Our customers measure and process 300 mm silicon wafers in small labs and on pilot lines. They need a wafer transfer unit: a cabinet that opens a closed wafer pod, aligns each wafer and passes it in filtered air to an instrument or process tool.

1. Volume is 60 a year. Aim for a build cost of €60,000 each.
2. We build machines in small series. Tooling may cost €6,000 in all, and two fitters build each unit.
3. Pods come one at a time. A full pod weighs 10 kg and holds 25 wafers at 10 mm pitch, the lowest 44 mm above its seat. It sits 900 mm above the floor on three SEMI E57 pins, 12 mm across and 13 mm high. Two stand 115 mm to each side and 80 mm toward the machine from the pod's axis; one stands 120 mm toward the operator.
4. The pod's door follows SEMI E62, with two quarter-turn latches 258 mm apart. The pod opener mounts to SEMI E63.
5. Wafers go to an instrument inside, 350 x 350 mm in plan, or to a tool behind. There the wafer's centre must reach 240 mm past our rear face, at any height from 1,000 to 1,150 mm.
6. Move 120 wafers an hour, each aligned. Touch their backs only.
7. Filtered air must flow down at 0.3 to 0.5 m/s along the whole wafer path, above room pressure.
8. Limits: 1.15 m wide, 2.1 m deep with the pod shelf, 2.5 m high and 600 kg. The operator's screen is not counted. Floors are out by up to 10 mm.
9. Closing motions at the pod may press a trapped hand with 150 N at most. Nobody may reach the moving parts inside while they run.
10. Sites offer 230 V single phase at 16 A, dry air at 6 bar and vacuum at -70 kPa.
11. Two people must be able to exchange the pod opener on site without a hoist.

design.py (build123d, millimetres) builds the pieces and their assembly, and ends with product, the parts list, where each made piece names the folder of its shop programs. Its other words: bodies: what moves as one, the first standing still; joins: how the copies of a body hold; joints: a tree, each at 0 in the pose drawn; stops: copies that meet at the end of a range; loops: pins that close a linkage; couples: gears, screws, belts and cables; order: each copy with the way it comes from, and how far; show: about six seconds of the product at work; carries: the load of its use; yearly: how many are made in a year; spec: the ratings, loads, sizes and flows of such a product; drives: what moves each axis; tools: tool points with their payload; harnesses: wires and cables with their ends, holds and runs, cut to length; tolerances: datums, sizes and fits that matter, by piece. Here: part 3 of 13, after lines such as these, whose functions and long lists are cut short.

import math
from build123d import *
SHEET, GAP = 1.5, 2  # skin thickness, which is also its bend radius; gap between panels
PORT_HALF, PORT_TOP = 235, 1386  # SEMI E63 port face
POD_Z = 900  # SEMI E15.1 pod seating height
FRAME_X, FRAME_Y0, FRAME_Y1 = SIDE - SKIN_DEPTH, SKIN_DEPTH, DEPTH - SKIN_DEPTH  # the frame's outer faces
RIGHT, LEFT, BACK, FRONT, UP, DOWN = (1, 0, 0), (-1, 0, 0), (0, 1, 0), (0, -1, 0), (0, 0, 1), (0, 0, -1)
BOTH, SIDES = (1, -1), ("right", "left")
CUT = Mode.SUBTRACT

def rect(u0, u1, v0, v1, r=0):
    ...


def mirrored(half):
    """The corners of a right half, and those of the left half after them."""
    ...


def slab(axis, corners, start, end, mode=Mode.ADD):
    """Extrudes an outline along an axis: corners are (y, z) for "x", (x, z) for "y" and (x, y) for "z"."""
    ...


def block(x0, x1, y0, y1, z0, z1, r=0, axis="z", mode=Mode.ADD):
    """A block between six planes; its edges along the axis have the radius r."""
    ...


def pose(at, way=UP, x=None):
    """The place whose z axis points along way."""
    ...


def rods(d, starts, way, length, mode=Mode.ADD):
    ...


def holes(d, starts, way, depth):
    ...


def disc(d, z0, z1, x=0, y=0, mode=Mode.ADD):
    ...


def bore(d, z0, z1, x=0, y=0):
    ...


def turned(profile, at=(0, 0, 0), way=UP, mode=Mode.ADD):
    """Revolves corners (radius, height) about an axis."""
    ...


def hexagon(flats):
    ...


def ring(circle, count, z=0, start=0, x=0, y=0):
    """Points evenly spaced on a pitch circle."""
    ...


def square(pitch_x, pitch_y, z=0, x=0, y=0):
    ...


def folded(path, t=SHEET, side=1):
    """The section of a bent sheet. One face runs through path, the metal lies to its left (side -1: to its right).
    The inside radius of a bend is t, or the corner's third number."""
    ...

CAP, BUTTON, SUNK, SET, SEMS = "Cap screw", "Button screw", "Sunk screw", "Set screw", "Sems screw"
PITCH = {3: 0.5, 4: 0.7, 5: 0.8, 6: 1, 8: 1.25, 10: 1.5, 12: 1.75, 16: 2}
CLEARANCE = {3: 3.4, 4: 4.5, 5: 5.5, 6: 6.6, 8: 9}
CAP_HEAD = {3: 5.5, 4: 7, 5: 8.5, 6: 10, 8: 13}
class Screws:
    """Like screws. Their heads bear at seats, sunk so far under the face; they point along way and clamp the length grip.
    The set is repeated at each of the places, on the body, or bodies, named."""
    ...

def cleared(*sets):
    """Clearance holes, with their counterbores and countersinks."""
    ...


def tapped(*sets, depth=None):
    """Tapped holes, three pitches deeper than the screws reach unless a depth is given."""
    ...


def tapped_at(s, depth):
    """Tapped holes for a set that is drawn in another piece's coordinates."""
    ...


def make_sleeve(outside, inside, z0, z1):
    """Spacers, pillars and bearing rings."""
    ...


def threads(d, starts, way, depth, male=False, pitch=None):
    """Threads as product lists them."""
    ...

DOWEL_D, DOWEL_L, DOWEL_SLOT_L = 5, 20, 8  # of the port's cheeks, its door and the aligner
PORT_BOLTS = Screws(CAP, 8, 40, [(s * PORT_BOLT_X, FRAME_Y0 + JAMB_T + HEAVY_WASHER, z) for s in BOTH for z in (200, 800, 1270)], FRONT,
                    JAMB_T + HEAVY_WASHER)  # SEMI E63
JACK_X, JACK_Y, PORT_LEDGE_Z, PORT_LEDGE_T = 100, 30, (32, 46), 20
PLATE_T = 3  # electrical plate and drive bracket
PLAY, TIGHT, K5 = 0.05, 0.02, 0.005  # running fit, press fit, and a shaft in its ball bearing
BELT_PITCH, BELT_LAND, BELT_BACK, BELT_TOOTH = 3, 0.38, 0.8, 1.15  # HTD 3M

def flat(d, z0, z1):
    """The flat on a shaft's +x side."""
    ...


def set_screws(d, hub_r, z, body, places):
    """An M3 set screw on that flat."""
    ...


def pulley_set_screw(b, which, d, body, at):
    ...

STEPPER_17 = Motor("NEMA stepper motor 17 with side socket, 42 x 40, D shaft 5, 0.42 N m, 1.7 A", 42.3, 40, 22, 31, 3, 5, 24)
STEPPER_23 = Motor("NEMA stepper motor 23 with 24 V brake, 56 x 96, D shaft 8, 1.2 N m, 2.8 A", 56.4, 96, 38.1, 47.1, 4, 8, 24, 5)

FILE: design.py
class Belt:
    """A toothed belt between a pulley at the origin and one further along x; the pulleys stand on z = 0."""

    def __init__(self, teeth, first, second, width):
        self.teeth, self.counts, self.width, self.high = teeth, (first, second), width, width + 4
        self.name = f"timing belt round-tooth 3 mm, {width} wide, endless, {BELT_PITCH * teeth} long, {teeth} teeth"
        r1, r2 = self.radii = [n * BELT_PITCH / (2 * math.pi) for n in self.counts]
        self.centres = (BELT_PITCH * teeth - math.pi * (r1 + r2)) / 2
        for _ in range(20):
            self.lean = math.asin((r1 - r2) / self.centres)
            self.centres = (BELT_PITCH * teeth - math.pi * (r1 + r2) - 2 * self.lean * (r1 - r2)) / (2 * math.cos(self.lean))
        self.run = self.centres * math.cos(self.lean)

    def point(self, s, h):
        """The point s along the loop, clockwise from the top of the first pulley, and h outside the pitch line."""
        (r1, r2), a = self.radii, self.lean
        wrap = r2 * (math.pi - 2 * a)
        if s < self.run:
            return (r1 + h) * math.sin(a) + s * math.cos(a), (r1 + h) * math.cos(a) - s * math.sin(a)
        if s < self.run + wrap:
            t = math.pi / 2 - a - (s - self.run) / r2
            return self.centres + (r2 + h) * math.cos(t), (r2 + h) * math.sin(t)
        s -= self.run + wrap
        if s < self.run:
            return self.centres + (r2 + h) * math.sin(a) - s * math.cos(a), -(r2 + h) * math.cos(a) - s * math.sin(a)
        t = a - math.pi / 2 - (s - self.run) / r1
        return (r1 + h) * math.cos(t), (r1 + h) * math.sin(t)

    def phase(self, which):
        """The angle at which a tooth of the belt lies in that pulley."""
        x, y = self.point(BELT_PITCH * (math.ceil(self.run / BELT_PITCH) + 0.5 if which else self.teeth - 0.5), 0)
        return math.atan2(y, x - which * self.centres)


def make_belt(b):
    tooth = [(-1.1, 0), (-0.5, BELT_TOOTH), (0.5, BELT_TOOTH), (1.1, 0)]
    with BuildPart() as belt:
        lozenge(b.radii[0] + BELT_BACK, b.radii[1] + BELT_BACK, b.centres, 2, 2 + b.width)
        slab("z", [b.point((k + 0.5) * BELT_PITCH + u, -BELT_LAND - h) for k in range(b.teeth) for u, h in tooth], 0, b.high, CUT)
    return belt.part


def lozenge(r1, r2, length, z0, z1, mode=Mode.ADD):
    """Two circles on the x axis and their common tangents."""
    a = math.asin((r1 - r2) / length)
    p, q = (r1 * math.sin(a), r1 * math.cos(a)), (length + r2 * math.sin(a), r2 * math.cos(a))
    edges = [Edge.make_line(p, q), Edge.make_three_point_arc(q, (length + r2, 0), (q[0], -q[1])),
             Edge.make_line((q[0], -q[1]), (p[0], -p[1])), Edge.make_three_point_arc((p[0], -p[1]), (-r1, 0), p)]
    extrude(Face(Wire(edges)).moved(Pos(0, 0, z0)), amount=z1 - z0, dir=UP, mode=mode)


def make_pulley(b, which, shaft, screw_set=None, slips=False):
    """Flanged; held by a set screw, by screws through its face, or by a slip clutch."""
    count, r = b.counts[which], b.radii[which]
    gap = [(-1.2, 0), (-0.62, BELT_TOOTH + 0.1), (0.62, BELT_TOOTH + 0.1), (1.2, 0)]
    polar = [(r - BELT_LAND - h, b.phase(which) + (k * BELT_PITCH + u) / r) for k in range(count) for u, h in gap]
    with BuildPart() as pulley:
        slab("z", [(d * math.cos(a), d * math.sin(a)) for d, a in polar], 1.5, b.high - 1.5)
        rods(2 * r + 3, [(0, 0, 0), (0, 0, b.high - 1.5)], UP, 1.5)
        bore(shaft, 0, b.high)
        if screw_set:
            cleared(screw_set)
        elif not slips:
            holes(3, [(0, 0, b.high / 2)], RIGHT, r)
    return pulley.part


class Guide:
    """A profile rail along x, with its middle at the origin and its foot on z = 0."""

    def __init__(self, size, length):
        self.length, self.name = length, f"profile rail and carriage {'miniature 12' if size == 12 else size}, standard, {length} long"
        (self.wide, self.high, self.pitch, self.screw, self.sink, self.top, self.block_wide, self.block_long, self.holes, self.deep) = {
            12: (12, 8, 25, 3, 4.5, 13, 27, 34.7, (15, 20), 3.5), 15: (15, 15, 60, 4, 5.3, 28, 34, 61.4, (26, 26), 5)}[size]
        count = (length - 10) // self.pitch + 1
        self.seats = [((k - (count - 1) / 2) * self.pitch, 0, self.high - self.sink) for k in range(count)]
        self.threads = threads(self.screw, square(*self.holes, self.top), DOWN, self.deep)

    def rail_screws(self, rails, length, *body):
        seats = [(at * Pos(p)).position for at in rails for p in self.seats]
        return Screws(CAP, self.screw, length, seats, tuple(-rails[0].z_axis.direction), self.high - self.sink, *body, sunk=self.sink)

    def block_screws(self, blocks, length, wall, *body):
        grip = length - self.deep + 0.5
        seats = [(at * Pos(p)).position for at in blocks for p in square(*self.holes, self.top + grip)]
        return Screws(CAP, self.screw, length, seats, tuple(-blocks[0].z_axis.direction), grip, *body, sunk=wall - grip)

    def section(self, play=0):
        w, n, h = self.wide / 2 + play, 0.38 * self.wide + play, self.high
        return mirrored([(w, 0), (w, 0.45 * h), (n, 0.58 * h), (n, 0.68 * h), (w, 0.8 * h), (w, h + play)])


def make_rail(g):
    with BuildPart() as rail:
        slab("x", g.section(), -g.length / 2, g.length / 2)
        holes(CLEARANCE[g.screw], g.seats, DOWN, g.high)
        holes(CAP_HEAD[g.screw] + 0.5, g.seats, UP, g.sink)
    return rail.part


def make_rail_block(g):
    with BuildPart() as carriage:
        block(-0.32 * g.block_long, 0.32 * g.block_long, -g.block_wide / 2, g.block_wide / 2, 0.3 * g.high, g.top)
        block(-g.block_long / 2, g.block_long / 2, 0.5 - g.block_wide / 2, g.block_wide / 2 - 0.5, 0.3 * g.high, g.top - 0.8)  # end caps
        if g.wide > 12:  # grease nipple; the miniature size has an oil hole in each wiper
            turned([(0, 0), (2.8, 0), (2.8, 2), (1.5, 2), (1.5, 3), (2.2, 3), (2.2, 5.3, 1), (0, 5.3)], (g.block_long / 2, 0, g.top - 5.5), RIGHT)
        else:
            for s in BOTH:
                holes(2, [(s * g.block_long / 2, 0, g.top - 2.8)], (-s, 0, 0), 3)
        slab("x", g.section(PLAY), -g.block_long, g.block_long, CUT)
        holes(g.screw, square(*g.holes, g.top), DOWN, g.deep)
    return carriage.part


GUIDE_15, GUIDE_12, GUIDE_12_SHORT = Guide(15, 460), Guide(12, 175), Guide(12, 145)
MINIATURE_GUIDE = f"{GUIDE_12.name} (the door slide's rails cut to {GUIDE_12_SHORT.length})"
JOURNAL, DRIVE_END, NUT_FLANGE, SUPPORT_SEAT = 36, 15, 10, 12


class BallScrew:
    """Along z. The shoulder on its fixed support lies on z = 0, the support's flange seats 12 lower, the nut's flange seats with its top."""

    def __init__(self, d, length):
        self.d, self.length = d, length
        (self.lead, self.journal, self.end, self.tail, self.nut, self.nut_length, self.flange, self.flats, self.circle, self.screw, self.pilot,
         self.support) = {
            12: (4, 10, 8, 8, 24, 40, 40, 30, 32, 4, 34, 42), 16: (10, 12, 10, 10, 28, 57, 48, 40, 38, 5, 36, 44)}[d]
        self.name = f"ball screw and nut {d} x {self.lead}, thread {length} long"
        self.support_name = f"fixed screw support FK{self.journal}, paired angular contact bearings"
        self.threads = threads(self.journal, [(0, 0, -JOURNAL)], UP, 12, True, 1)
        self.lock_threads = threads(self.journal, [(0, 0, -JOURNAL)], UP, 7, pitch=1)

    def nut_screws(self, at, length, *body):
        return Screws(CAP, self.screw, length, [(at * Pos(p)).position for p in ring(self.circle, 4, -NUT_FLANGE, 45)], tuple(at.z_axis.direction),
                      NUT_FLANGE, *body)

    def support_screws(self, at, *body):
        return Screws(CAP, 4, 14, [(at * Pos(p)).position for p in ring(self.support, 4, 6 - SUPPORT_SEAT, 45)], tuple(-at.z_axis.direction), 6,
                      *body, sunk=4)


def make_ball_screw(s, tail=True):
    with BuildPart() as screw:
        turned([(0, -JOURNAL - DRIVE_END), (s.end / 2, -JOURNAL - DRIVE_END), (s.end / 2, -JOURNAL), (s.journal / 2, -JOURNAL), (s.journal / 2, 0),
                (s.d / 2, 0), (s.d / 2, s.length), (0, s.length)])
        if tail:
            turned([(0, 0), ((s.tail + K5) / 2, 0), ((s.tail + K5) / 2, 9.5), (s.tail / 2 - 0.5, 10), (0, 10)], (0, 0, s.length))
        flat(s.end, -JOURNAL - DRIVE_END, -JOURNAL - 2)
    return screw.part


def make_ball_nut(s):
    with BuildPart() as nut:
        disc(s.flange, -NUT_FLANGE, 0)
        block(-s.flange, s.flange, -s.flats / 2, s.flats / 2, -NUT_FLANGE, 0, mode=Mode.INTERSECT)
        disc(s.nut - 0.02, 0, s.nut_length - NUT_FLANGE)
        bore(s.d + PLAY, -NUT_FLANGE, s.nut_length)
        holes(CLEARANCE[s.screw], ring(s.circle, 4, 0, 45), DOWN, NUT_FLANGE)
        holes(5, [(s.flange / 2, 0, -NUT_FLANGE / 2)], LEFT, 6)  # grease port
    return nut.part


def make_screw_support(s):
    half = s.support / 2
    with BuildPart() as housing:
        block(-half, half, -half, half, -SUPPORT_SEAT, -2, 6)
        disc(s.pilot - 0.02, -29, -SUPPORT_SEAT)
        bore(s.journal + 8 + PLAY, -29, 0)
        holes(4.5, ring(s.support, 4, 0, 45), DOWN, SUPPORT_SEAT)
        holes(8, ring(s.support, 4, 0, 45), DOWN, 6)
    return housing.part


def make_support_rings(s):
    """The inner rings with their collar and lock nut."""
    r = s.journal / 2
    with BuildPart() as rings:
        turned([(r, -JOURNAL), (r + 5, -JOURNAL), (r + 5, -29 - PLAY), (r + 4, -29 - PLAY), (r + 4, PLAY - 2), (r + 5, PLAY - 2), (r + 5, 0), (r, 0)])
    return rings.part


def make_bearing_ring(d, outside, wide, inner):
    race = d + 0.32 * (outside - d)
    return make_sleeve(race, d, 0, wide) if inner else make_sleeve(outside, race + 0.1, 0, wide)


class Reducer:
    """A hollow strain wave unit. Its flange seats on z = 0, the output looks up and the input down."""

    def __init__(self, size):
        (torque, self.flange, self.flange_t, self.circle, self.count, self.body, self.depth, self.out_z, self.length, self.bore, self.shaft,
         self.out_d, self.out_circle, self.out_count, self.out_screw, self.in_d, self.in_circle) = {
            14: (5.4, 74, 7, 64, 8, 54, 26, 19, 52.5, 14, 18, 45, 34, 8, 3, 27, 20.5),
            17: (16, 84, 7, 74, 12, 64, 28.5, 20, 56.5, 19, 24, 54, 40, 12, 3, 32, 25.5),
            20: (25, 95, 8, 84, 12, 74, 25.5, 19, 51.5, 21, 26, 62, 46, 8, 4, 34, 27.5)}[size]
        self.name = f"strain wave reducer, hollow unit {size}, {REDUCTION} to 1, {torque} N m, bore {self.bore}"
        self.in_z = self.out_z + 1 - self.length
        self.out_threads = threads(self.out_screw, ring(self.out_circle, self.out_count, self.out_z), DOWN, 1.5 * self.out_screw)
        self.in_threads = threads(3, ring(self.in_circle, 6, self.in_z), UP, 4.5)


REDUCTION = 50
REDUCER_14, REDUCER_17, REDUCER_20 = Reducer(14), Reducer(17), Reducer(20)


def make_reducer(r):
    with BuildPart() as case:
        disc(r.body - 0.02, -r.depth, r.out_z - 1)
        disc(r.flange, 0, r.flange_t)
        holes(3.5, ring(r.circle, r.count), UP, r.flange_t)
        bore(r.out_d + 2 * PLAY, 2, r.out_z)
        bore(r.shaft + 2 * PLAY, -r.depth, 2)
    return case.part


def make_reducer_output(r):
    with BuildPart() as output:
        turned(rect(r.shaft / 2 + 0.45, r.out_d / 2, 2 + PLAY, r.out_z))
        holes(r.out_screw, ring(r.out_circle, r.out_count, r.out_z), DOWN, 1.5 * r.out_screw)
    return output.part


def make_reducer_input(r):
    with BuildPart() as shaft:
        disc(r.shaft, r.in_z, r.out_z + 1)
        disc(r.in_d, r.in_z, -r.depth - 0.4)
        bore(r.bore, r.in_z, r.out_z + 1)
        holes(3, ring(r.in_circle, 6, r.in_z), UP, 4.5)
    return shaft.part


class AirCylinder:
    """A flat cylinder with two cross holes. Its front lies on z = 0, its rod points up, and it lies on its -y side.
    Size 25 has an oval piston of the same area as a round one, and its holes are sunk in the end caps."""

    def __init__(self, size, stroke):
        self.stroke, self.length, self.name = stroke, stroke + 30, f"free-mount air cylinder {size} x {stroke}, bumpers, two reed switches"
        self.piston, self.thick, self.wide, self.rod, self.screw, self.sunk, end = {
            12: ((12, 12), 18, 32, 6, 3, 6, 14), 16: ((16, 16), 22, 40, 8, 4, 5, 14), 25: ((36, 15), 21, 41, 8, 3, 9, 4)}[size]
        self.seats = [(s * (self.wide / 2 - 5), self.thick / 2 - self.sunk, -self.length / 2 + s * (self.length / 2 - end)) for s in BOTH]
        self.threads = threads(self.screw, [(0, 0, ROD_OUT)], DOWN, 10)
        self.ports = [(0, self.thick / 2, z) for z in (-15, -19 - stroke)]
        self.port_threads = threads(5, self.ports, FRONT, FITTING_THREAD)

    def elbows(self, at, *aims):
        return [pose((at * Pos(port)).position, tuple(at.y_axis.direction), aim) for port, aim in zip(self.ports, aims)]

    def screws(self, at, length, body):
        seats = [(at * Pos(p)).position for p in self.seats]
        return Screws(CAP, self.screw, length, seats, tuple(-at.y_axis.direction), self.thick - self.sunk, body, sunk=self.sunk)


ROD_OUT = 4  # the drawn-in rod stands this far out
FITTING_THREAD, FITTING_MOUTH, ELBOW_MOUTH = 2.9, Pos(0, 0, 14.5), pose((18.5, 0, 12), RIGHT)  # push-in fittings M5 for 4 tube
CYLINDER_12, CYLINDER_16, CYLINDER_25 = AirCylinder(12, 25), AirCylinder(16, 60), AirCylinder(25, 25)


def oval(wide, thick, z0, z1, mode=Mode.ADD):
    if wide > thick:
        block(-wide / 2, wide / 2, -thick / 2, thick / 2, z0, z1, thick / 2, mode=mode)
    else:
        (bore if mode == CUT else disc)(wide, z0, z1)


def make_air_cylinder(c):
    with BuildPart() as body:
        block(-c.wide / 2, c.wide / 2, -c.thick / 2, c.thick / 2, -c.length, 0, 1.5)
        oval(*[size + PLAY for size in c.piston], -22 - c.stroke, -12, CUT)
        bore(c.rod + PLAY, -12, 0)
        holes(CLEARANCE[c.screw], c.seats, FRONT, c.thick)
        holes(CAP_HEAD[c.screw] + 0.5, c.seats, BACK, c.sunk)
        holes(5, c.ports, FRONT, c.thick / 2)
    return body.part


def make_piston_rod(c):
    with BuildPart() as rod:
        oval(*c.piston, -22 - c.stroke, -12 - c.stroke)
        disc(c.rod, -12 - c.stroke, ROD_OUT)
        bore(c.screw, ROD_OUT - 10, ROD_OUT)
    return rod.part


HOOK_ORIFICE = 0.5  # in both fittings of the hook's actuator


def make_push_in(elbow, way=2.5):
    mouth = ELBOW_MOUTH if elbow else FITTING_MOUTH
    with BuildPart() as fitting:
        slab("z", hexagon(8), 0, 4)
        disc(5, -FITTING_THREAD, 0)
        turned([(0, 4), (4.9, 4), (4.9, 17.25 if elbow else 12.3, 1), (0, 17.25 if elbow else 12.3)])
        if elbow:
            rods(9.6, [(0, 0, mouth.position.Z)], RIGHT, 16.3)
        inward = tuple(-mouth.z_axis.direction)
        rods(8, [mouth.position], inward, 3)  # release collar
        holes(4, [mouth.position], inward, 18.5 if elbow else 12)
        bore(way, -FITTING_THREAD, 12)
    return fitting.part


def make_speed_controller():
    """A push-in elbow with a needle that meters the exhaust; a screwdriver sets each stroke to a second."""
    elbow, top = make_push_in(True), 17.25
    with BuildPart() as controller:
        add(elbow)
        turned([(0, 4), (0.9, 8), (0.9, 15), (0, 15)])  # needle
        turned(rect(2.2, 3, top - 1.5, top), mode=CUT)
        block(-2.5, 2.5, -0.4, 0.4, top - 1, top, mode=CUT)
    return controller.part


CHAIN_R, CHAIN_LINK, CHAIN_OUT, CHAIN_IN, CHAIN_END_T = 38, 26, (19, 41), (15, 30), 1  # a link's height and width; the moving bracket's sheet
CHAIN_EYE_Y = 10.5
CHAIN_HALF, CHAIN_WALL = CHAIN_R + CHAIN_OUT[0] / 2, (CHAIN_OUT[0] - CHAIN_IN[0]) / 2


class Chain:
    """A drag chain. The centre of its bend lies at the origin; its runs go along z, the fixed one on the +x side."""

    def __init__(self, at, fixed, moving, travel):
        self.at, self.runs = at, {1: fixed, -1: moving}
        self.name = f"drag chain {CHAIN_IN[0]} x {CHAIN_IN[1]} inside, R {CHAIN_R}, travel {travel}"
        self.eyes = {s: [(x, k * CHAIN_EYE_Y, self.runs[s] - CHAIN_LINK / 2) for k in BOTH]
                     for s, x in ((1, CHAIN_HALF - CHAIN_WALL), (-1, -CHAIN_HALF))}

    def screws(self, end, *body):
        """Those of the fixed (1) or the moving (-1) end."""
        return Screws(BUTTON, 4, 6, [(self.at * Pos(eye)).position for eye in self.eyes[end]], tuple(self.at.x_axis.direction * end),
                      CHAIN_WALL if end > 0 else CHAIN_END_T, *body)


def make_drag_chain(c):
    with BuildPart() as chain:
        for (high, wide), mode in ((CHAIN_OUT, Mode.ADD), (CHAIN_IN, CUT)):
            outer, inner = ([(-r, c.runs[-1]), (-r, -r, r), (r, -r, r), (r, c.runs[1])] for r in (CHAIN_R + high / 2, CHAIN_R - high / 2))
            slab("y", outer + inner[::-1], -wide / 2, wide / 2, mode)
        links = [Rot(0, 22.5 + 45 * k, 0) * Pos(CHAIN_R, 0, 0) for k in range(4)]
        for s, run in c.runs.items():
            links += [Pos(s * CHAIN_R, 0, run - CHAIN_LINK * (k + 0.5)) for k in range(1, run // CHAIN_LINK)]
            block(0, s * CHAIN_R, -CHAIN_IN[1] / 2, CHAIN_IN[1] / 2, run - CHAIN_LINK, run, mode=CUT)  # the end brackets are open
        holes(CLEARANCE[4], c.eyes[1], RIGHT, CHAIN_WALL)
        block(-CHAIN_HALF, -CHAIN_R, -CHAIN_IN[1] / 2, CHAIN_IN[1] / 2, -CHAIN_LINK / 2, c.runs[-1], mode=CUT)  # the last link is a fork
        with Locations(*links):  # windows between the cross bars
            Box(1.5 * CHAIN_OUT[0], CHAIN_IN[1], CHAIN_LINK / 2, mode=CUT)
    return chain.part


def make_chain_end():
    """The chain's steel bracket at its moving end: its ears are pinned to the last link, its foot is screwed to what moves."""
    half = CHAIN_OUT[1] / 2
    with BuildPart() as bracket:
        slab("z", folded([(5 - CHAIN_R, -half), (-CHAIN_HALF, -half, 0), (-CHAIN_HALF, half, 0), (5 - CHAIN_R, half)], CHAIN_END_T), -CHAIN_LINK, 0)
        holes(CLEARANCE[4], [(-CHAIN_HALF, s * CHAIN_EYE_Y, -CHAIN_LINK / 2) for s in BOTH], LEFT, CHAIN_END_T)
    return bracket.part


BUSH_D, BUSH_L = 18, 8  # rubber bushes that grip a bundle where it passes a wall


def make_cable_bush():
    return make_sleeve(BUSH_D, 12, 0, BUSH_L)


STOP_POST_R, STOP_POST_H, STOP_POST_STUD = 10, 36, (10, 12)  # end stops of the dock and of the door lift, on M10 studs
BUFFER_D, BUFFER_H, BUFFER_STUD = 16, 10, (6, 10)  # end stops of the robot's lift


def make_stop_post():
    (thread, length), r, top = STOP_POST_STUD, STOP_POST_R, STOP_POST_H
    crest, neck, relief = thread / 2, 0.38 * thread, -1.875 * PITCH[thread]
    with BuildPart() as post:
        turned([(0, -length), (0.8 * crest, -length), (crest, 0.2 * crest - length), (crest, relief), (neck, relief), (neck, 0), (r, 0),
                (r, top - 0.5), (r - 0.5, top), (0, top)])
        block(-1, 1, -r, r, top - 2, top, mode=CUT)
    return post.part


def make_lift_buffer():
    thread, length = BUFFER_STUD
    with BuildPart() as buffer:
        turned([(0, -length), (thread / 2, -length), (thread / 2, 0), (BUFFER_D / 2, 0), (BUFFER_D / 2, BUFFER_H, 2), (0, BUFFER_H)])
    return buffer.part


SENSOR_L = 40  # threaded barrels M5 x 0.5


def make_home_sensor():
    """Its sensing face lies on z = 0."""
    with BuildPart() as sensor:
        turned([(0, -SENSOR_L), (2.5, -SENSOR_L), (2.5, -0.4), (2.1, 0), (0, 0)])
    return sensor.part


WRAP_SCREW_X = 40


def wrap_screws(half_y, heights, covers):
    return [Screws(BUTTON, 4, 10, [(WRAP_SCREW_X, s * (half_y + SHEET), z) for z in heights], (0, -s, 0), SHEET, places=covers) for s in BOTH]


def wrap_half(half_x, half_y, z0, z1, screw_sets):
    """One of two like covers that close round a stack of plates."""
    x, y = half_x + SHEET, half_y + SHEET
    slab("z", folded([(0.5, -y), (x, -y, 6), (x, y, 6), (0.5, y)]), z0, z1)
    cleared(*screw_sets)


# ======================================================================================================================
# ======================================================================================================================
PLATE_Y, PORT_Z0, FASCIA_T, FASCIA_TOP = 48, 80, 2, 1372  # front of the port plate; the fascia's face is y = 0
NICHE_X, NICHE_Z = 210, 1260  # the niche that the pod enters
FASCIA_HOLE, FASCIA_HOLES = 4, ((150, NICHE_Z + 5), (225, 763))
DOOR_Y, DOOR_Z, DOOR_W, DOOR_H, DOOR_GAP = 35, POD_Z + 166.5, 365, 307, 1.5  # SEMI E62 port door
KEY_X, DOOR_PINS = 129, [(-70, DOOR_Y, DOOR_Z + 105), (70, DOOR_Y, DOOR_Z - 105)]  # SEMI E62
DOCK_STROKE, DOOR_DROP = 70, 380
POD_Y = DOOR_Y - 166 - DOCK_STROKE  # the wafers' axis, undocked
POD_PINS = [(115, POD_Y + 80), (-115, POD_Y + 80), (0, POD_Y - 120)]  # SEMI E57
BASE_PLATE_Z, SHELF_Z = (82, 94), (760, 772)
SHELF_COVER_Z, SHELF_COVER_T, SHELF_END_Y = (747, 851, 860), 3, 26
DOCK_X, DOCK_Y0, DOCK_Y1, DOCK_Z0, DOCK_UNDER, DOCK_TOP = 125, -345, -79, 862, 884, 892
CHEEK_X, CHEEK_T = 130, 10
PEDESTAL_Y, PEDESTAL_X0, PEDESTAL_X1, PEDESTAL_R, PEDESTAL_BAY, PEDESTAL_STEP = -270, 196, 204, 40, 116, 8
PEDESTAL_LIP_Y = PEDESTAL_Y + 24  # the flanges that join its three sheets
PEDESTAL_LEAN = math.atan2(PEDESTAL_X1 - PEDESTAL_X0, PLATE_Y - PEDESTAL_Y)
SILL_Z, SILL_T, SEAL_FRAME_X = (838, 890), 8, NICHE_X - 0.5
GROOVE_Y, GROOVE_DEPTH = (20, 26), 4  # along each upright
LAMP_SLOT_X, LAMP_SLOT_H, LAMP_SLOT_DEPTH, LAMP_D, LAMP_WALL = 138, 28, 15, 6, 4
SERVICE_CAP_SIZE = (40, 44)
COVER_BLOCK_X, COVER_BLOCK_YS, COVER_BLOCK_TOP = 178, (-130, -80), 150
BASE_VENT_Y, BASE_VENT_SLOT, BASE_VENT_PITCH, BASE_VENT_ROWS = -102.5, (95, 8), (108, 12), 19  # the drives' air leaves downward; hands stay out

# Dock drive
DOCK_SCREW, DOCK_AXIS_Z, SADDLE_Y = BallScrew(12, 130), 797, -230
DOCK_RAIL_X, SADDLE_HALF, SADDLE_T, RISER_X, RISER_HALF, RISER_Z = 60, 45, 12, 24, 25, DOCK_AXIS_Z + 20
POD_PIN_D, POD_PIN_H, POD_PIN_THREAD = 12, 13, 8  # SEMI E57
HOOK_SHAFT, HOOK_SET_Z, READER_HALF = 5, 11, 77
DOCK_SHOULDER, DOCK_NUT, DOCK_MOTOR = (pose((0, y, DOCK_AXIS_Z), BACK) for y in (SADDLE_Y - SADDLE_HALF, SADDLE_Y - RISER_HALF, SADDLE_Y - 122))
DOCK_RAILS = [Pos(s * DOCK_RAIL_X, SADDLE_Y + DOCK_STROKE / 2, SHELF_Z[1]) * Rot(0, 0, 90) for s in BOTH]
DOCK_BLOCKS = [at * Pos(k * 25 - DOCK_STROKE / 2, 0, 0) for at in DOCK_RAILS for k in BOTH]
HOOK, HOOK_PORTS, SHELF_WAYS = Pos(0, -145, DOCK_UNDER), [(-17, s * 6, -10) for s in BOTH], [(-105, -232), (-112, -8)]
SEAT_SWITCHES = [Pos(x, y, DOCK_TOP) for x, y in ((103, -153), (-103, -153), (18, -306), (0, POD_Y))]
INFO_SWITCHES, DOCK_EYE = [Pos(p) for p in square(140, 26, DOCK_TOP, y=-308)], (86, -168, DOCK_TOP)
# Door lift
LIFT_Y, LIFT_SHOULDER_Z, CARRIAGE_Z = 22, 227, (630, 690)
DOOR_RAIL_X, CARRIAGE_T, LIFT_BRACKET_X, LIFT_BRACKET_T = 85, 15, 37, 7
DOOR_SCREW, DOOR_BELT = BallScrew(12, SHELF_Z[0] + 2 - LIFT_SHOULDER_Z), Belt(75, 20, 30, 9)
DOOR_SHOULDER, DOOR_NUT = Pos(0, LIFT_Y, LIFT_SHOULDER_Z) * Rot(0, 0, -90), Pos(0, LIFT_Y, CARRIAGE_Z[0])
DOOR_PULLEYS = [DOOR_SHOULDER * Pos(x, 0, -JOURNAL - DRIVE_END) for x in (0, DOOR_BELT.centres)]
DOOR_MOTOR = DOOR_PULLEYS[1] * Pos(0, 0, STEPPER_23.reach) * Rot(180, 0, 0)
DOOR_SLIP = 0.23  # N m at the motor: the lift pushes with 217 N at most; less its own 102 N, a trapped hand gets 115 N
SLIP_HUB_R, SLIP_SLEEVE_D, SLIP_SET_Z = 13, 12, DOOR_BELT.high + 2
DOOR_BLOCKS = [pose((s * DOOR_RAIL_X, PLATE_Y, sum(CARRIAGE_Z) / 2), FRONT, UP) for s in BOTH]
DOOR_RAILS = [Pos(0, 0, -DOOR_DROP / 2) * at for at in DOOR_BLOCKS]
PORT_STOPS = ([Pos(35, y, SHELF_Z[1]) for y in (SADDLE_Y - SADDLE_HALF - STOP_POST_R, SADDLE_Y + SADDLE_HALF + STOP_POST_R + DOCK_STROKE)]
              + [pose((63, PLATE_Y, z), FRONT) for z in (CARRIAGE_Z[1] + STOP_POST_R, CARRIAGE_Z[0] - DOOR_DROP - STOP_POST_R)])
CHEEK_FACE, CARRIAGE_WING = CHEEK_T / 2 - CHEEK_X, DOOR_RAIL_X + 20
DOCK_HOME = Pos(-35, SADDLE_Y - 20, SHELF_Z[1])  # seats of the sensors: undocked, and door up and down
DOOR_ENDS = [pose((CHEEK_FACE, PLATE_Y - GUIDE_15.top - CARRIAGE_T / 2, z), RIGHT) for z in (CARRIAGE_Z[1] - 3, CARRIAGE_Z[0] - DOOR_DROP + 3)]
# Door slide
TONGUE_X, TONGUE_T, TABLE_Z, TABLE_Y = 43, 8, (655, 663), (64, 226)
TONGUE_END, TABLE_X, SLIDER_X, SLIDER_Y, LUG_X = 200, 56, 60, (66, 146), 9
SLIDE_RAILS = [Pos(s * 30, 138, TABLE_Z[1]) * Rot(0, 0, 90) for s in BOTH]
SLIDE_BLOCKS = [at * Pos(x, 0, 0) for at in SLIDE_RAILS for x in (-54, -8)]
SLIDER_Z = (TABLE_Z[1] + GUIDE_12.top, TABLE_Z[1] + GUIDE_12.top + 10)
SLIDE_AXIS_Z, LUG_Y = TABLE_Z[0] - CYLINDER_16.thick / 2, (68, 76)
SLIDE_CYLINDER = pose((0, LUG_Y[1] + CYLINDER_16.stroke + ROD_OUT, SLIDE_AXIS_Z), FRONT, LEFT)
CARRIER_T, CHAIN_Y = 10, 172

CARRIER_X = TONGUE_X + TONGUE_T + CARRIER_T
DOOR_CHAIN = Chain(Pos(CARRIER_X + CHAIN_END_T + CHAIN_HALF, CHAIN_Y, 630) * Rot(180, 0, 0), 220, 30, DOOR_DROP)  # standing
ANCHOR_X, ANCHOR_Z = DOOR_CHAIN.at.position.X + CHAIN_HALF, (255, 440)
# All the port's lines part behind its plate: ten hoses at one keyed coupling, supply and bus at two M12 sockets of unlike coding
MULTI_T, MULTI_HALF, MULTI_SOCKET_H, MULTI_PLUG_H, MULTI_SCREW_Y, MULTI_KEY = 24, 37, 25, 18, 30, (8, -32, 0)
MULTI = Pos(ANCHOR_X - MULTI_T / 2, 155, ANCHOR_Z[0] + 5)
MULTI_WAYS = {(station, port): (12 * port - 6, 10 * k - 20)
              for k, station in enumerate(("hook", "latch", "mapper", "slide", "pad")) for port in (0, 1)}
PORT_INLETS = [pose((-57, FRAME_Y0, z), BACK) for z in (226, 200)]
PORT_INLET_THREAD, PORT_INLET_PITCH, PORT_INLET_ENDS = 16, 1.5, (-18, 14)
# Door
DOOR_FLOOR, DOOR_BACK, DOOR_WALL = DOOR_Y + 10, 84, 10
DOOR_Z0, DOOR_Z1, ARM_Y = DOOR_Z - DOOR_H / 2, DOOR_Z + DOOR_H / 2, (DOOR_BACK, DOOR_BACK + 18)
ARM_X, ARM_SEAT_Z, ARM_TOP, ARM_FOOT_T = 38, DOOR_Z0 + 40, DOOR_Z0 + 78, 10
DOOR_BOSS_X, DOOR_BOSS_TOP, DOOR_COVER_T = ARM_X + 6, ARM_TOP + 7, 2  # the arm sits on the boss, and the cover on its rim
ARM_DOWELS = [pose((s * 26, DOOR_BACK + 8, ARM_SEAT_Z), FRONT) for s in BOTH]
SHAFT_D, SHAFT_BUSH_D, CRANK_T, CRANK_SEAT, YOKE_T, PAD_WELL_D, PAD_WELL = 8, 10, 8, 17, 4.9, 42, 4
KEY_STEM, KEY_HEAD, DOOR_PIN_D, DOOR_PIN_H = 5, (13, 4), 9, 11  # SEMI E62
THROW = CYLINDER_25.stroke / 2  # a crank swings 45 degrees to each side
CRANK_R = THROW * math.sqrt(2)
MAPPER_X, MAPPER_Y, FINGER, FINGER_T, FINGER_HUB = 105, 73, 122, 8, 9  # swung in, the fingers' tips stand MAPPER_X to each side
FINGER_OFFSETS = (0, 65)  # the left finger is cranked, so that it stows within the door's width
MAPPER_XS = [s * MAPPER_X + offset for s, offset in zip(BOTH, FINGER_OFFSETS)]
KEYS = [pose((s * KEY_X, DOOR_Y, DOOR_Z), BACK, (1, 0, -1)) for s in BOTH]
MAPPER_AXES = [pose((x, MAPPER_Y, DOOR_Z1 - DOOR_WALL), DOWN, (1, 1, 0)) for x in MAPPER_XS]
FINGERS = [Pos(x, MAPPER_Y, DOOR_Z1 + 1.5) for x in MAPPER_XS]
CRANKS = [at * Pos(0, 0, CRANK_SEAT) for at in KEYS] + MAPPER_AXES
BUSHES = [at * Pos(0, 0, 4) for at in KEYS] + [at * Pos(0, 0, -DOOR_WALL) for at in MAPPER_AXES]
DOOR_DRIVES = (CYLINDER_25, CYLINDER_12)  # the latch, which gives each key 1.5 to 2.1 N m at 5 bar, and the mapper
DOOR_CYLINDERS = [pose((x, DOOR_FLOOR + c.thick / 2, DOOR_Z + z), RIGHT, DOWN) for c, (x, z) in zip(DOOR_DRIVES, ((-30, 49), (-8, 86.5)))]
YOKE_GUIDES = [pose((x, y, z), BACK) for x, y, z in ((-70, 61, DOOR_Z + 15), (70, 61, DOOR_Z + 15), (-15, 50, DOOR_Z1 - 37), (50, 50, DOOR_Z1 - 37))]
DOOR_BUSH, AMPLIFIER = Pos(CARRIER_X + 11, 72, DOOR_Z0 + 1), pose((115, DOOR_FLOOR, DOOR_Z + 85), BACK)
# The beam's two lenses face each other in the pod
BEAM_HEADS = [at * pose((-FINGER, offset + s * 4, 4), (0, -s, 0)) for s, at, offset in zip(BOTH, FINGERS, FINGER_OFFSETS)]
# Sensor and reflector lie in the seal frame, under and over the middle of the opening. Their beam passes just behind the pod's rim,
# and is cut by a wafer that is 23 out; the mapper's fingers clear one that is 27 out, and the closing lid pushes it home
EYE_HALF, EYE_DEEP, EYE_BEAM = 18, 10, 6
PROTRUSION_EYES = [pose((0, PLATE_Y, DOOR_Z - s * (DOOR_H / 2 + DOOR_GAP + 15)), FRONT, (s, 0, 0)) for s in BOTH]
DOCK_TOE = DOCK_Y1 + DOCK_TOP - DOCK_Z0 - 1
DOCKED_SENSOR = Pos(50, DOCK_TOE + DOCK_STROKE - 1, SHELF_COVER_Z[2])  # the dock plate's toe covers it in the last millimetre
PORT_WAY, SENSOR_WAY, CHEEK_WAY, LAMP_LANE_X = (-90, 180), (-8, 630), (22, 704), -191  # holes and a groove for leads and hoses
BOARD_T, BOARD_LIFT, PORT_BOARD_SIZE, LAMP_BOARD_SIZE = 1.6, 10, (100, 160), (312, 40)
PORT_BOARD, LAMP_BOARD = pose((-CHEEK_X + CHEEK_T / 2 + BOARD_LIFT, -70, 480), RIGHT), pose((0, 30, 1304), FRONT)
LAMP_XS = [33 * (k - 3.5) for k in range(8)]
PHASES = ("A1", "A2", "B1", "B2")
# The nets of the port board's sockets, from pin 1
PORT_SOCKETS = {
    "J1": ["+24V", "GND", "+24VS", "GND"], "J2": ["BUS_A", "BUS_B", "GND"],
    "J3": [f"DOCK_{phase}" for phase in PHASES], "J4": [f"DOOR_{phase}" for phase in PHASES], "J5": ["+24VM", "BRAKE"],
    "J6": ["+24VF", "GND", "DOCK_HOME"], "J7": ["+24VF", "GND", "DOOR_HOME"], "J13": ["+24VF", "GND", "DOOR_DOWN"],
    "J8": ["+24VF", "GND", "BUS_A", "BUS_B", *[f"SEAT_{k}" for k in "1234"], *[f"PAD_{k}" for k in "1234"], "CLAMPED", "RELEASED"],
    "J9": ["+24VF", "GND", "WAFER", "LATCHED", "UNLATCHED", "STOWED", "SWUNG_IN", "SHUT", "OPEN"],
    "J10": ["+24VF", "GND", "LOAD_KEY", "DOCKED"],
    "J11": ["+5V", "GND", "MOSI", "SCK", "STROBE"], "J12": ["+24VF", "GND", "PROTRUDES"],
}
SOCKET_PLACES = {"J3": (-33.5, 71, 0), "J8": (-7, 71, 0), "J6": (18.5, 71, 0), "J10": (32, 71, 0), "J4": (-30, -70, 0), "J5": (-14, -71, 0),
                 "J1": (7, -70, 0), "J2": (31, -71, 0), "J7": (42, 58, 90), "J13": (42, 46, 90), "J12": (42, 34, 90),
                 "J11": (42, 19, 90), "J9": (42, -20, 90)}
CASTORS = [Pos(s * 157, -245, BASE_PLATE_Z[0]) for s in BOTH]
ROLLERS = [Pos(s * 180, -48, BASE_PLATE_Z[0]) * Rot(0, 0, 90 - s * 90) for s in BOTH]
# The port's centre of mass lies at y = -36, 650 over its wheels; with the tail rollers it stands a tilt of 12 degrees
OUTRIGGER_X, OUTRIGGER_T, TAIL_Y, TAIL_Z, TAIL_D, TAIL_W, TAIL_STUD = 148, 16, 115, 41.5, 25, 12, 8
OUTRIGGERS = [Pos(s * OUTRIGGER_X, 0, 0) for s in BOTH]
TAIL_ROLLERS = [Pos(s * (OUTRIGGER_X + OUTRIGGER_T / 2), TAIL_Y, TAIL_Z) * Rot(0, 0, 90 - s * 90) for s in BOTH]

# The shelf cover's right half from above: at its lower edge, under its bevel and on top
SHELF_SKIRT = [(128, -458, 20), (197, -408, 40), (209, SHELF_END_Y)]
SHELF_DRAFT = (8, 6)
SHELF_ROWS = [SHELF_SKIRT, [(c[0] - SHELF_DRAFT[0], c[1] + SHELF_DRAFT[1], *c[2:]) for c in SHELF_SKIRT],
              [(117, -443, 16), (180, -397, 32), (192, SHELF_END_Y)]]


def on_skirt(s, edge, along, z):
    """A place on the shelf cover's corner (edge 0) or side (edge 1), at a fraction along it."""
    a, b = (Vector(s * c[0], c[1], SHELF_COVER_Z[0]) for c in SHELF_SKIRT[edge:edge + 2])
    rise = Vector(-s * SHELF_DRAFT[0], SHELF_DRAFT[1], SHELF_COVER_Z[1] - SHELF_COVER_Z[0])
    normal = (b - a).cross(rise).normalized() * s
    return pose(a + (b - a) * along + rise * ((z - a.Z) / rise.Z), tuple(normal))


def pedestal_x(y, inset=0):
    return PEDESTAL_X0 + (y - PEDESTAL_Y) * math.tan(PEDESTAL_LEAN) - inset / math.cos(PEDESTAL_LEAN)


def from_behind(d, length, spots):
    """Screws through the port plate, their heads sunk in its back."""
    return Screws(CAP, d, length, [(x, FRAME_Y0 - 6, z) for x, z in spots], FRONT, FRAME_Y0 - 6 - PLATE_Y, sunk=6)


PORT_HANDLES, HANDLE_OPENING = [on_skirt(s, 1, 0.73, 804) for s in BOTH], (112, 48)
UPRIGHT_SCREWS = from_behind(5, 16, [(s * (NICHE_X + 14), z) for s in BOTH for z in (150, 500, 870, 1220, 1350)])
CHEEK_SCREWS = from_behind(5, 16, [(s * CHEEK_X, z) for s in BOTH for z in (170, 430, 720)])
CHEEK_DOWELS = [pose((s * CHEEK_X, FRAME_Y0, z), FRONT) for s in BOTH for z in (200, 680)]
# Their dowel holes are drilled and reamed from behind, with the two pieces screwed together
REAMED_TOGETHER = [["Port plate", "Right cheek"], ["Port plate", "Left cheek"], ["Door arm", "Port door"]]
LIFT_BRACKET_SCREWS = from_behind(5, 20, [(s * 29, LIFT_SHOULDER_Z - SUPPORT_SEAT - 10) for s in BOTH])
PORT_BASE_SCREWS = Screws(CAP, 5, 16, square(2 * CHEEK_X, 200, BASE_PLATE_Z[0] + 6, y=-90), UP, 6, sunk=6)
JACK_LENGTH = 65
JACK_SCREWS = Screws(CAP, 8, JACK_LENGTH, [(s * JACK_X, JACK_Y, PORT_LEDGE_Z[1] + JACK_LENGTH) for s in BOTH], DOWN,
                     PORT_LEDGE_Z[1] + JACK_LENGTH - BASE_PLATE_Z[1])
SHELF_SCREWS = Screws(CAP, 5, 16, [(s * CHEEK_X, y, SHELF_Z[1] - 6) for s in BOTH for y in (-205, -100, 10)], DOWN, 6, sunk=6)
HEADER_SCREWS = [Screws(CAP, 4, 25, [(s * (PORT_HALF - 8), 37, z) for z in (NICHE_Z + 20, FASCIA_TOP - 40)], (-s, 0, 0), 17, sunk=8) for s in BOTH]
FASCIA_SCREWS = Screws(BUTTON, 4, 10, [(s * 225, 0, z) for s in BOTH for z in (105, 737, 1310)], BACK, FASCIA_T)
SEAL_FRAME_SCREWS = Screws(SUNK, 4, 20, [(s * x, DOOR_Y, z) for s in BOTH for x, z in ((150, 904), (200, 1047), (200, 1187))], BACK,
                           PLATE_Y - DOOR_Y)
SILL_SCREWS = Screws(SUNK, 4, 20, [(s * 100, DOOR_Y - SILL_T, SILL_Z[0] + 10) for s in BOTH], BACK, SILL_T)
SHELF_PILLARS = [(s * x, y) for s in BOTH for x, y in ((168, 14), (153, -247))]
PILLAR_SCREWS = Screws(CAP, 4, 14, [(x, y, SHELF_Z[0] + 5) for x, y in SHELF_PILLARS], UP, 7, sunk=5)
SHELF_COVER_SCREWS = Screws(BUTTON, 4, 10, [(x, y, SHELF_COVER_Z[2]) for x, y in SHELF_PILLARS], DOWN, SHELF_COVER_T)
SKIRT_SCREWS = [Screws(BUTTON, 4, 10, [at.position], tuple(-at.z_axis.direction), SHELF_COVER_T)
                for at in (on_skirt(s, 0, 0.3, sum(SHELF_Z) / 2) for s in BOTH)]
PEDESTAL_SCREWS = {s: Screws(BUTTON, 4, 10, [(s * pedestal_x(y), y, 138) for y in (-119, -92)],
                             (-s * math.cos(PEDESTAL_LEAN), math.sin(PEDESTAL_LEAN), 0), SHEET) for s in BOTH}
COVER_BLOCK_SCREWS = Screws(CAP, 5, 16, square(2 * (COVER_BLOCK_X + 8), 30, BASE_PLATE_Z[0] + 6, y=sum(COVER_BLOCK_YS) / 2), UP, 6, sunk=6)
ROLLER_SCREWS = Screws(CAP, 5, 16, [(-4, s * 17, 6) for s in BOTH], DOWN, 6, places=ROLLERS, sunk=6)
OUTRIGGER_SCREWS = Screws(CAP, 5, 16, [(0, y, BASE_PLATE_Z[0] + 6) for y in (-8, 34)], DOWN, 6, places=OUTRIGGERS, sunk=6)
PORT_BOARD_SCREWS = Screws(CAP, 3, 16, [(s * 45, y, BOARD_T) for s in BOTH for y in (-75, 0, 75)], DOWN, BOARD_T + BOARD_LIFT,
                           places=[PORT_BOARD])
LAMP_BOARD_SCREWS = Screws(CAP, 3, 8, [(s * 150, 0, 0) for s in BOTH], UP, BOARD_T, places=[LAMP_BOARD])

DOCK_RAIL_SCREWS = GUIDE_12.rail_screws(DOCK_RAILS, 10)
DOCK_BLOCK_SCREWS = GUIDE_12.block_screws(DOCK_BLOCKS, 10, SADDLE_T, "dock")
DOCK_NUT_SCREWS, DOCK_SUPPORT_SCREWS = DOCK_SCREW.nut_screws(DOCK_NUT, 20, "dock"), DOCK_SCREW.support_screws(DOCK_SHOULDER)
DOCK_MOTOR_SCREWS = STEPPER_17.screws(DOCK_MOTOR, 10, 6)
DOCK_MOUNT_SCREWS = Screws(CAP, 5, 16, square(64, 24, SHELF_Z[1] + 6, y=SADDLE_Y - 93), DOWN, 6)
RISER_SCREWS = Screws(CAP, 4, 40, square(37, 18, DOCK_AXIS_Z - 12, y=SADDLE_Y + 5), UP, 32, "dock", sunk=6)
DOCK_PLATE_SCREWS = Screws(SUNK, 5, 20, [(s * 14, SADDLE_Y, DOCK_TOP) for s in BOTH], DOWN, DOCK_TOP - DOCK_UNDER, "dock")
READER_SCREWS = Screws(SUNK, 4, 20, [(s * 30, -326, DOCK_TOP) for s in BOTH], DOWN, DOCK_TOP - DOCK_UNDER, "dock")
HOOK_DRIVE_SCREWS = Screws(SUNK, 3, 12, [HOOK.position + Vector(s * 11.5, 0, 4) for s in BOTH], DOWN, 4, "dock")
HOOK_SET_SCREW = set_screws(HOOK_SHAFT, 7, HOOK_SET_Z, "hook", [HOOK])

DOOR_RAIL_SCREWS = GUIDE_15.rail_screws(DOOR_RAILS, 20)
DOOR_BLOCK_SCREWS = GUIDE_15.block_screws(DOOR_BLOCKS, 14, CARRIAGE_T, "door lift")
DOOR_NUT_SCREWS, DOOR_SUPPORT_SCREWS = DOOR_SCREW.nut_screws(DOOR_NUT, 20, "door lift"), DOOR_SCREW.support_screws(DOOR_SHOULDER)
DOOR_MOTOR_SCREWS = STEPPER_23.screws(DOOR_MOTOR, 20)
DOOR_SET_SCREWS = [pulley_set_screw(DOOR_BELT, 0, 8, "door screw", DOOR_PULLEYS[0]),
                   set_screws(STEPPER_23.shaft, SLIP_HUB_R, SLIP_SET_Z, "door motor", [DOOR_PULLEYS[1]])]
TONGUE_SCREWS = [Screws(CAP, 5, 20, [(s * (TONGUE_X + TONGUE_T), 32, z) for z in (CARRIAGE_Z[0] + 12, CARRIAGE_Z[1] - 12)], (-s, 0, 0), TONGUE_T,
                        "door lift") for s in BOTH]
TABLE_SCREWS = Screws(CAP, 4, 20, square(2 * TONGUE_X + TONGUE_T, 110, TABLE_Z[1], y=135), DOWN, 8, "door lift")
SLIDE_RAIL_SCREWS = GUIDE_12_SHORT.rail_screws(SLIDE_RAILS, 10, "door lift")
SLIDE_BLOCK_SCREWS = GUIDE_12_SHORT.block_screws(SLIDE_BLOCKS, 8, 10, "door slide")
SLIDE_CYLINDER_SCREWS = CYLINDER_16.screws(SLIDE_CYLINDER, 25, "door lift")
LUG_SCREWS = Screws(CAP, 3, 16, [(s * 4.5, sum(LUG_Y) / 2, SLIDER_Z[1]) for s in BOTH], DOWN, 10, "door slide")
SLIDE_ROD_SCREW = Screws(CAP, 4, 14, [(0, LUG_Y[0], SLIDE_AXIS_Z)], BACK, 8, "door slide")
ARM_FOOT_SCREWS = Screws(CAP, 6, 20, [(s * 52, sum(ARM_Y) / 2, SLIDER_Z[1] + ARM_FOOT_T) for s in BOTH], DOWN, ARM_FOOT_T, "door slide")
ARM_SCREWS = Screws(CAP, 5, 25, [(x, ARM_Y[1] - 6, z) for x, z, _ in square(50, 50, y=ARM_SEAT_Z)], FRONT, 12, "door slide", sunk=6)
DOOR_COVER_SCREWS = Screws(CAP, 3, 8, [(s * x, DOOR_BACK + DOOR_COVER_T, DOOR_Z + k * z) for s in BOTH for k in BOTH
                                          for x, z in ((DOOR_W / 2 - 5, 75), (110, DOOR_H / 2 - 5))], FRONT, DOOR_COVER_T, "door slide")
DOOR_CYLINDER_SCREWS = [c.screws(at, 16, "door slide") for c, at in zip(DOOR_DRIVES, DOOR_CYLINDERS)]
YOKE_SCREWS = [Screws(CAP, 3, 16, [(at * Pos(0, 0, ROD_OUT + 8)).position], LEFT, 8, body) for at, body in zip(DOOR_CYLINDERS, ("latch", "mapper"))]
CRANK_SET_SCREWS = set_screws(SHAFT_D, 10, CRANK_T / 2, ["right finger", "left finger"], CRANKS[2:])
KEY_PIN_D, KEY_PIN_L = 3, 16  # a cross pin takes the latch cylinder's whole force, 5.2 N m, and keeps the key in the door
KEY_PINS = [at * pose((0, -KEY_PIN_L / 2, CRANK_T / 2), BACK) for at in CRANKS[:2]]
FINGER_SET_SCREWS = set_screws(SHAFT_D, FINGER_HUB, FINGER_T / 2, ["right finger", "left finger"], FINGERS)
CHAIN_CARRIER_SCREWS = Screws(CAP, 4, 14, [(CARRIER_X - 4.5, y, CARRIAGE_Z[0] + 10) for y in (95, 178)], LEFT, CARRIER_T - 4.5, "door lift", sunk=4.5)
ANCHOR_SCREWS = Screws(BUTTON, 4, 10, [(ANCHOR_X + 20, FRAME_Y0 + PLATE_T, z) for z in (ANCHOR_Z[0] + 12, ANCHOR_Z[1] - 12)], FRONT, PLATE_T)
DOOR_CHAIN_SCREWS, DOOR_CHAIN_END_SCREWS = DOOR_CHAIN.screws(1), DOOR_CHAIN.screws(-1, "door lift")
MULTI_SOCKET_SCREWS = Screws(CAP, 4, 25, [(4 - MULTI_T / 2, s * MULTI_SCREW_Y, 18) for s in BOTH], RIGHT, MULTI_T - 4, places=[MULTI], sunk=4)
MULTI_PLUG_SCREWS = Screws(CAP, 4, 25, [(0, s * MULTI_SCREW_Y, -MULTI_PLUG_H) for s in BOTH], UP, MULTI_PLUG_H, places=[MULTI])
AMPLIFIER_SCREWS = Screws(CAP, 3, 16, [(s * 25, 0, 10) for s in BOTH], DOWN, 10, "door slide", [AMPLIFIER])
EYE_SCREWS = Screws(CAP, 3, 12, [(s * 12.7, 0, EYE_DEEP - 3.5) for s in BOTH], DOWN, EYE_DEEP - 3.5, places=PROTRUSION_EYES, sunk=3.5)


def door_opening(y0, y1):
    w, h = DOOR_W / 2 + DOOR_GAP, DOOR_H / 2 + DOOR_GAP
    block(-w, w, y0, y1, DOOR_Z - h, DOOR_Z + h, 14 + DOOR_GAP, "y", CUT)


def make_port_plate():
    thick = FRAME_Y0 - PLATE_Y
    with BuildPart() as plate:
        block(-PORT_HALF, PORT_HALF, PLATE_Y, FRAME_Y0, PORT_Z0, PORT_TOP)
        door_opening(PLATE_Y, FRAME_Y0)
        for s in BOTH:  # slots for the lift's tongues
            block(s * (TONGUE_X - 2), s * (TONGUE_X + TONGUE_T + 2), PLATE_Y, FRAME_Y0, CARRIAGE_Z[0] - DOOR_DROP - 8, CARRIAGE_Z[1] + 8,
                  5.5, "y", CUT)
        holes(40, [(PORT_WAY[0], PLATE_Y, PORT_WAY[1])], BACK, thick)  # cables and hoses
        holes(PORT_INLET_THREAD, [at.position for at in PORT_INLETS], FRONT, thick)
        block(LAMP_LANE_X - 3.5, LAMP_LANE_X + 3.5, PLATE_Y, PLATE_Y + 6, SHELF_Z[0] - 40, NICHE_Z + 40, 3.4, "y", CUT)  # the lamps' lead
        holes(30, [(LAMP_LANE_X + 10, PLATE_Y, NICHE_Z + 40)], BACK, 6)
        cleared(UPRIGHT_SCREWS, CHEEK_SCREWS, LIFT_BRACKET_SCREWS)
        holes(DOWEL_D, [at.position for at in CHEEK_DOWELS], FRONT, thick)
        tapped(PORT_BOLTS, DOOR_RAIL_SCREWS, SEAL_FRAME_SCREWS, ANCHOR_SCREWS, depth=thick)
        tapped_at(EYE_SCREWS, thick)
        holes(STOP_POST_STUD[0], [at.position for at in PORT_STOPS[2:]], BACK, thick)
    return plate.part


def make_upright(s):
    section = [(NICHE_X, FASCIA_T), (PORT_HALF, FASCIA_T), (PORT_HALF, PLATE_Y), (NICHE_X, PLATE_Y), (NICHE_X, GROOVE_Y[1]),
               (NICHE_X + GROOVE_DEPTH, GROOVE_Y[1]), (NICHE_X + GROOVE_DEPTH, GROOVE_Y[0]), (NICHE_X, GROOVE_Y[0])]
    with BuildPart() as upright:
        slab("z", [(s * x, y) for x, y in section], PORT_Z0, FASCIA_TOP)
        tapped(UPRIGHT_SCREWS, FASCIA_SCREWS)
        cleared(HEADER_SCREWS[s < 0])
    return upright.part


def lamp_slot(depth):
    z = LAMP_BOARD.position.Z
    block(-LAMP_SLOT_X, LAMP_SLOT_X, 0, depth, z - LAMP_SLOT_H / 2, z + LAMP_SLOT_H / 2, 2.5, "y", CUT)


def make_port_header():
    _, board_y, z = LAMP_BOARD.position
    pocket_x, wall, parts_x, parts_z = NICHE_X - 25, 8, LAMP_SLOT_X + 2, LAMP_SLOT_H / 2 + 2
    with BuildPart() as header:
        block(-NICHE_X, NICHE_X, FASCIA_T, PLATE_Y, NICHE_Z, FASCIA_TOP)
        lamp_slot(LAMP_SLOT_DEPTH)
        block(-pocket_x, pocket_x, board_y - BOARD_T, PLATE_Y, NICHE_Z + wall, FASCIA_TOP - wall, 10, "y", CUT)
        block(-parts_x, parts_x, LAMP_SLOT_DEPTH + LAMP_WALL, board_y, z - parts_z, z + parts_z, 6, "y", CUT)
        holes(LAMP_D, [(x, LAMP_SLOT_DEPTH, z) for x in LAMP_XS], BACK, LAMP_WALL)  # status lamps
        tapped(*HEADER_SCREWS)
        tapped_at(LAMP_BOARD_SCREWS, 9)
    return header.part


def make_board(wide, high, screw_set):
    with BuildPart() as board:
        block(-wide / 2, wide / 2, -high / 2, high / 2, 0, BOARD_T)
        holes(3.2, [(x, y, 0) for x, y, _ in screw_set.seats], UP, BOARD_T)
    return board.part


def make_fascia():
    with BuildPart() as fascia:
        slab("y", mirrored([(NICHE_X, NICHE_Z, 2), (NICHE_X, PORT_Z0), (PORT_HALF, PORT_Z0), (PORT_HALF, FASCIA_TOP, 2)]), 0, FASCIA_T)
        lamp_slot(FASCIA_T)
        cleared(FASCIA_SCREWS)
        holes(FASCIA_HOLE, [(s * x, 0, z) for s in BOTH for x, z in FASCIA_HOLES], BACK, FASCIA_T)
    return fascia.part


def make_seal_frame():
    """The docked pod's rim stands before this face."""
    with BuildPart() as frame:
        block(-SEAL_FRAME_X, SEAL_FRAME_X, DOOR_Y, PLATE_Y, SILL_Z[0], NICHE_Z - 0.5)
        door_opening(DOOR_Y, PLATE_Y)
        low, high = (at.position.Z for at in PROTRUSION_EYES)
        block(-EYE_HALF - 3, EYE_HALF + 3, PLATE_Y - EYE_DEEP - 0.5, PLATE_Y, low - 9, high + 9, 6, "y", CUT)  # the protrusion eyes
        block(-5.5, 5.5, PLATE_Y - 8, PLATE_Y, SILL_Z[0], low, mode=CUT)  # the sensor's lead
        cleared(SEAL_FRAME_SCREWS)
        tapped(SILL_SCREWS, depth=PLATE_Y - DOOR_Y)
    return frame.part


def make_port_sill():
    with BuildPart() as sill:
        block(-SEAL_FRAME_X, SEAL_FRAME_X, DOOR_Y - SILL_T, DOOR_Y, *SILL_Z)
        cleared(SILL_SCREWS)
    return sill.part


def make_cheek(s):
    z0, z1 = BASE_PLATE_Z[1], SHELF_Z[0]
    head, waist, toe = -225, -130, -210
    with BuildPart() as cheek:
        slab("x", [(PLATE_Y, z0), (PLATE_Y, z1), (head, z1), (head, z1 - 40, 10), (waist, z1 - 150, 40), (waist, z0 + 110, 40),
                   (toe, z0 + 30, 10), (toe, z0)], s * CHEEK_X - CHEEK_T / 2, s * CHEEK_X + CHEEK_T / 2)
        tapped(CHEEK_SCREWS, PORT_BASE_SCREWS, SHELF_SCREWS)
        holes(DOWEL_D, [at.position for at in CHEEK_DOWELS], FRONT, 22)
        if s < 0:
            tapped_at(PORT_BOARD_SCREWS, CHEEK_T)
            holes(20, [(CHEEK_FACE, *way) for way in (CHEEK_WAY, SENSOR_WAY)], LEFT, CHEEK_T)
            holes(5, [at.position for at in DOOR_ENDS], LEFT, CHEEK_T)
            tie_holes("Left cheek", CHEEK_T)
    return cheek.part
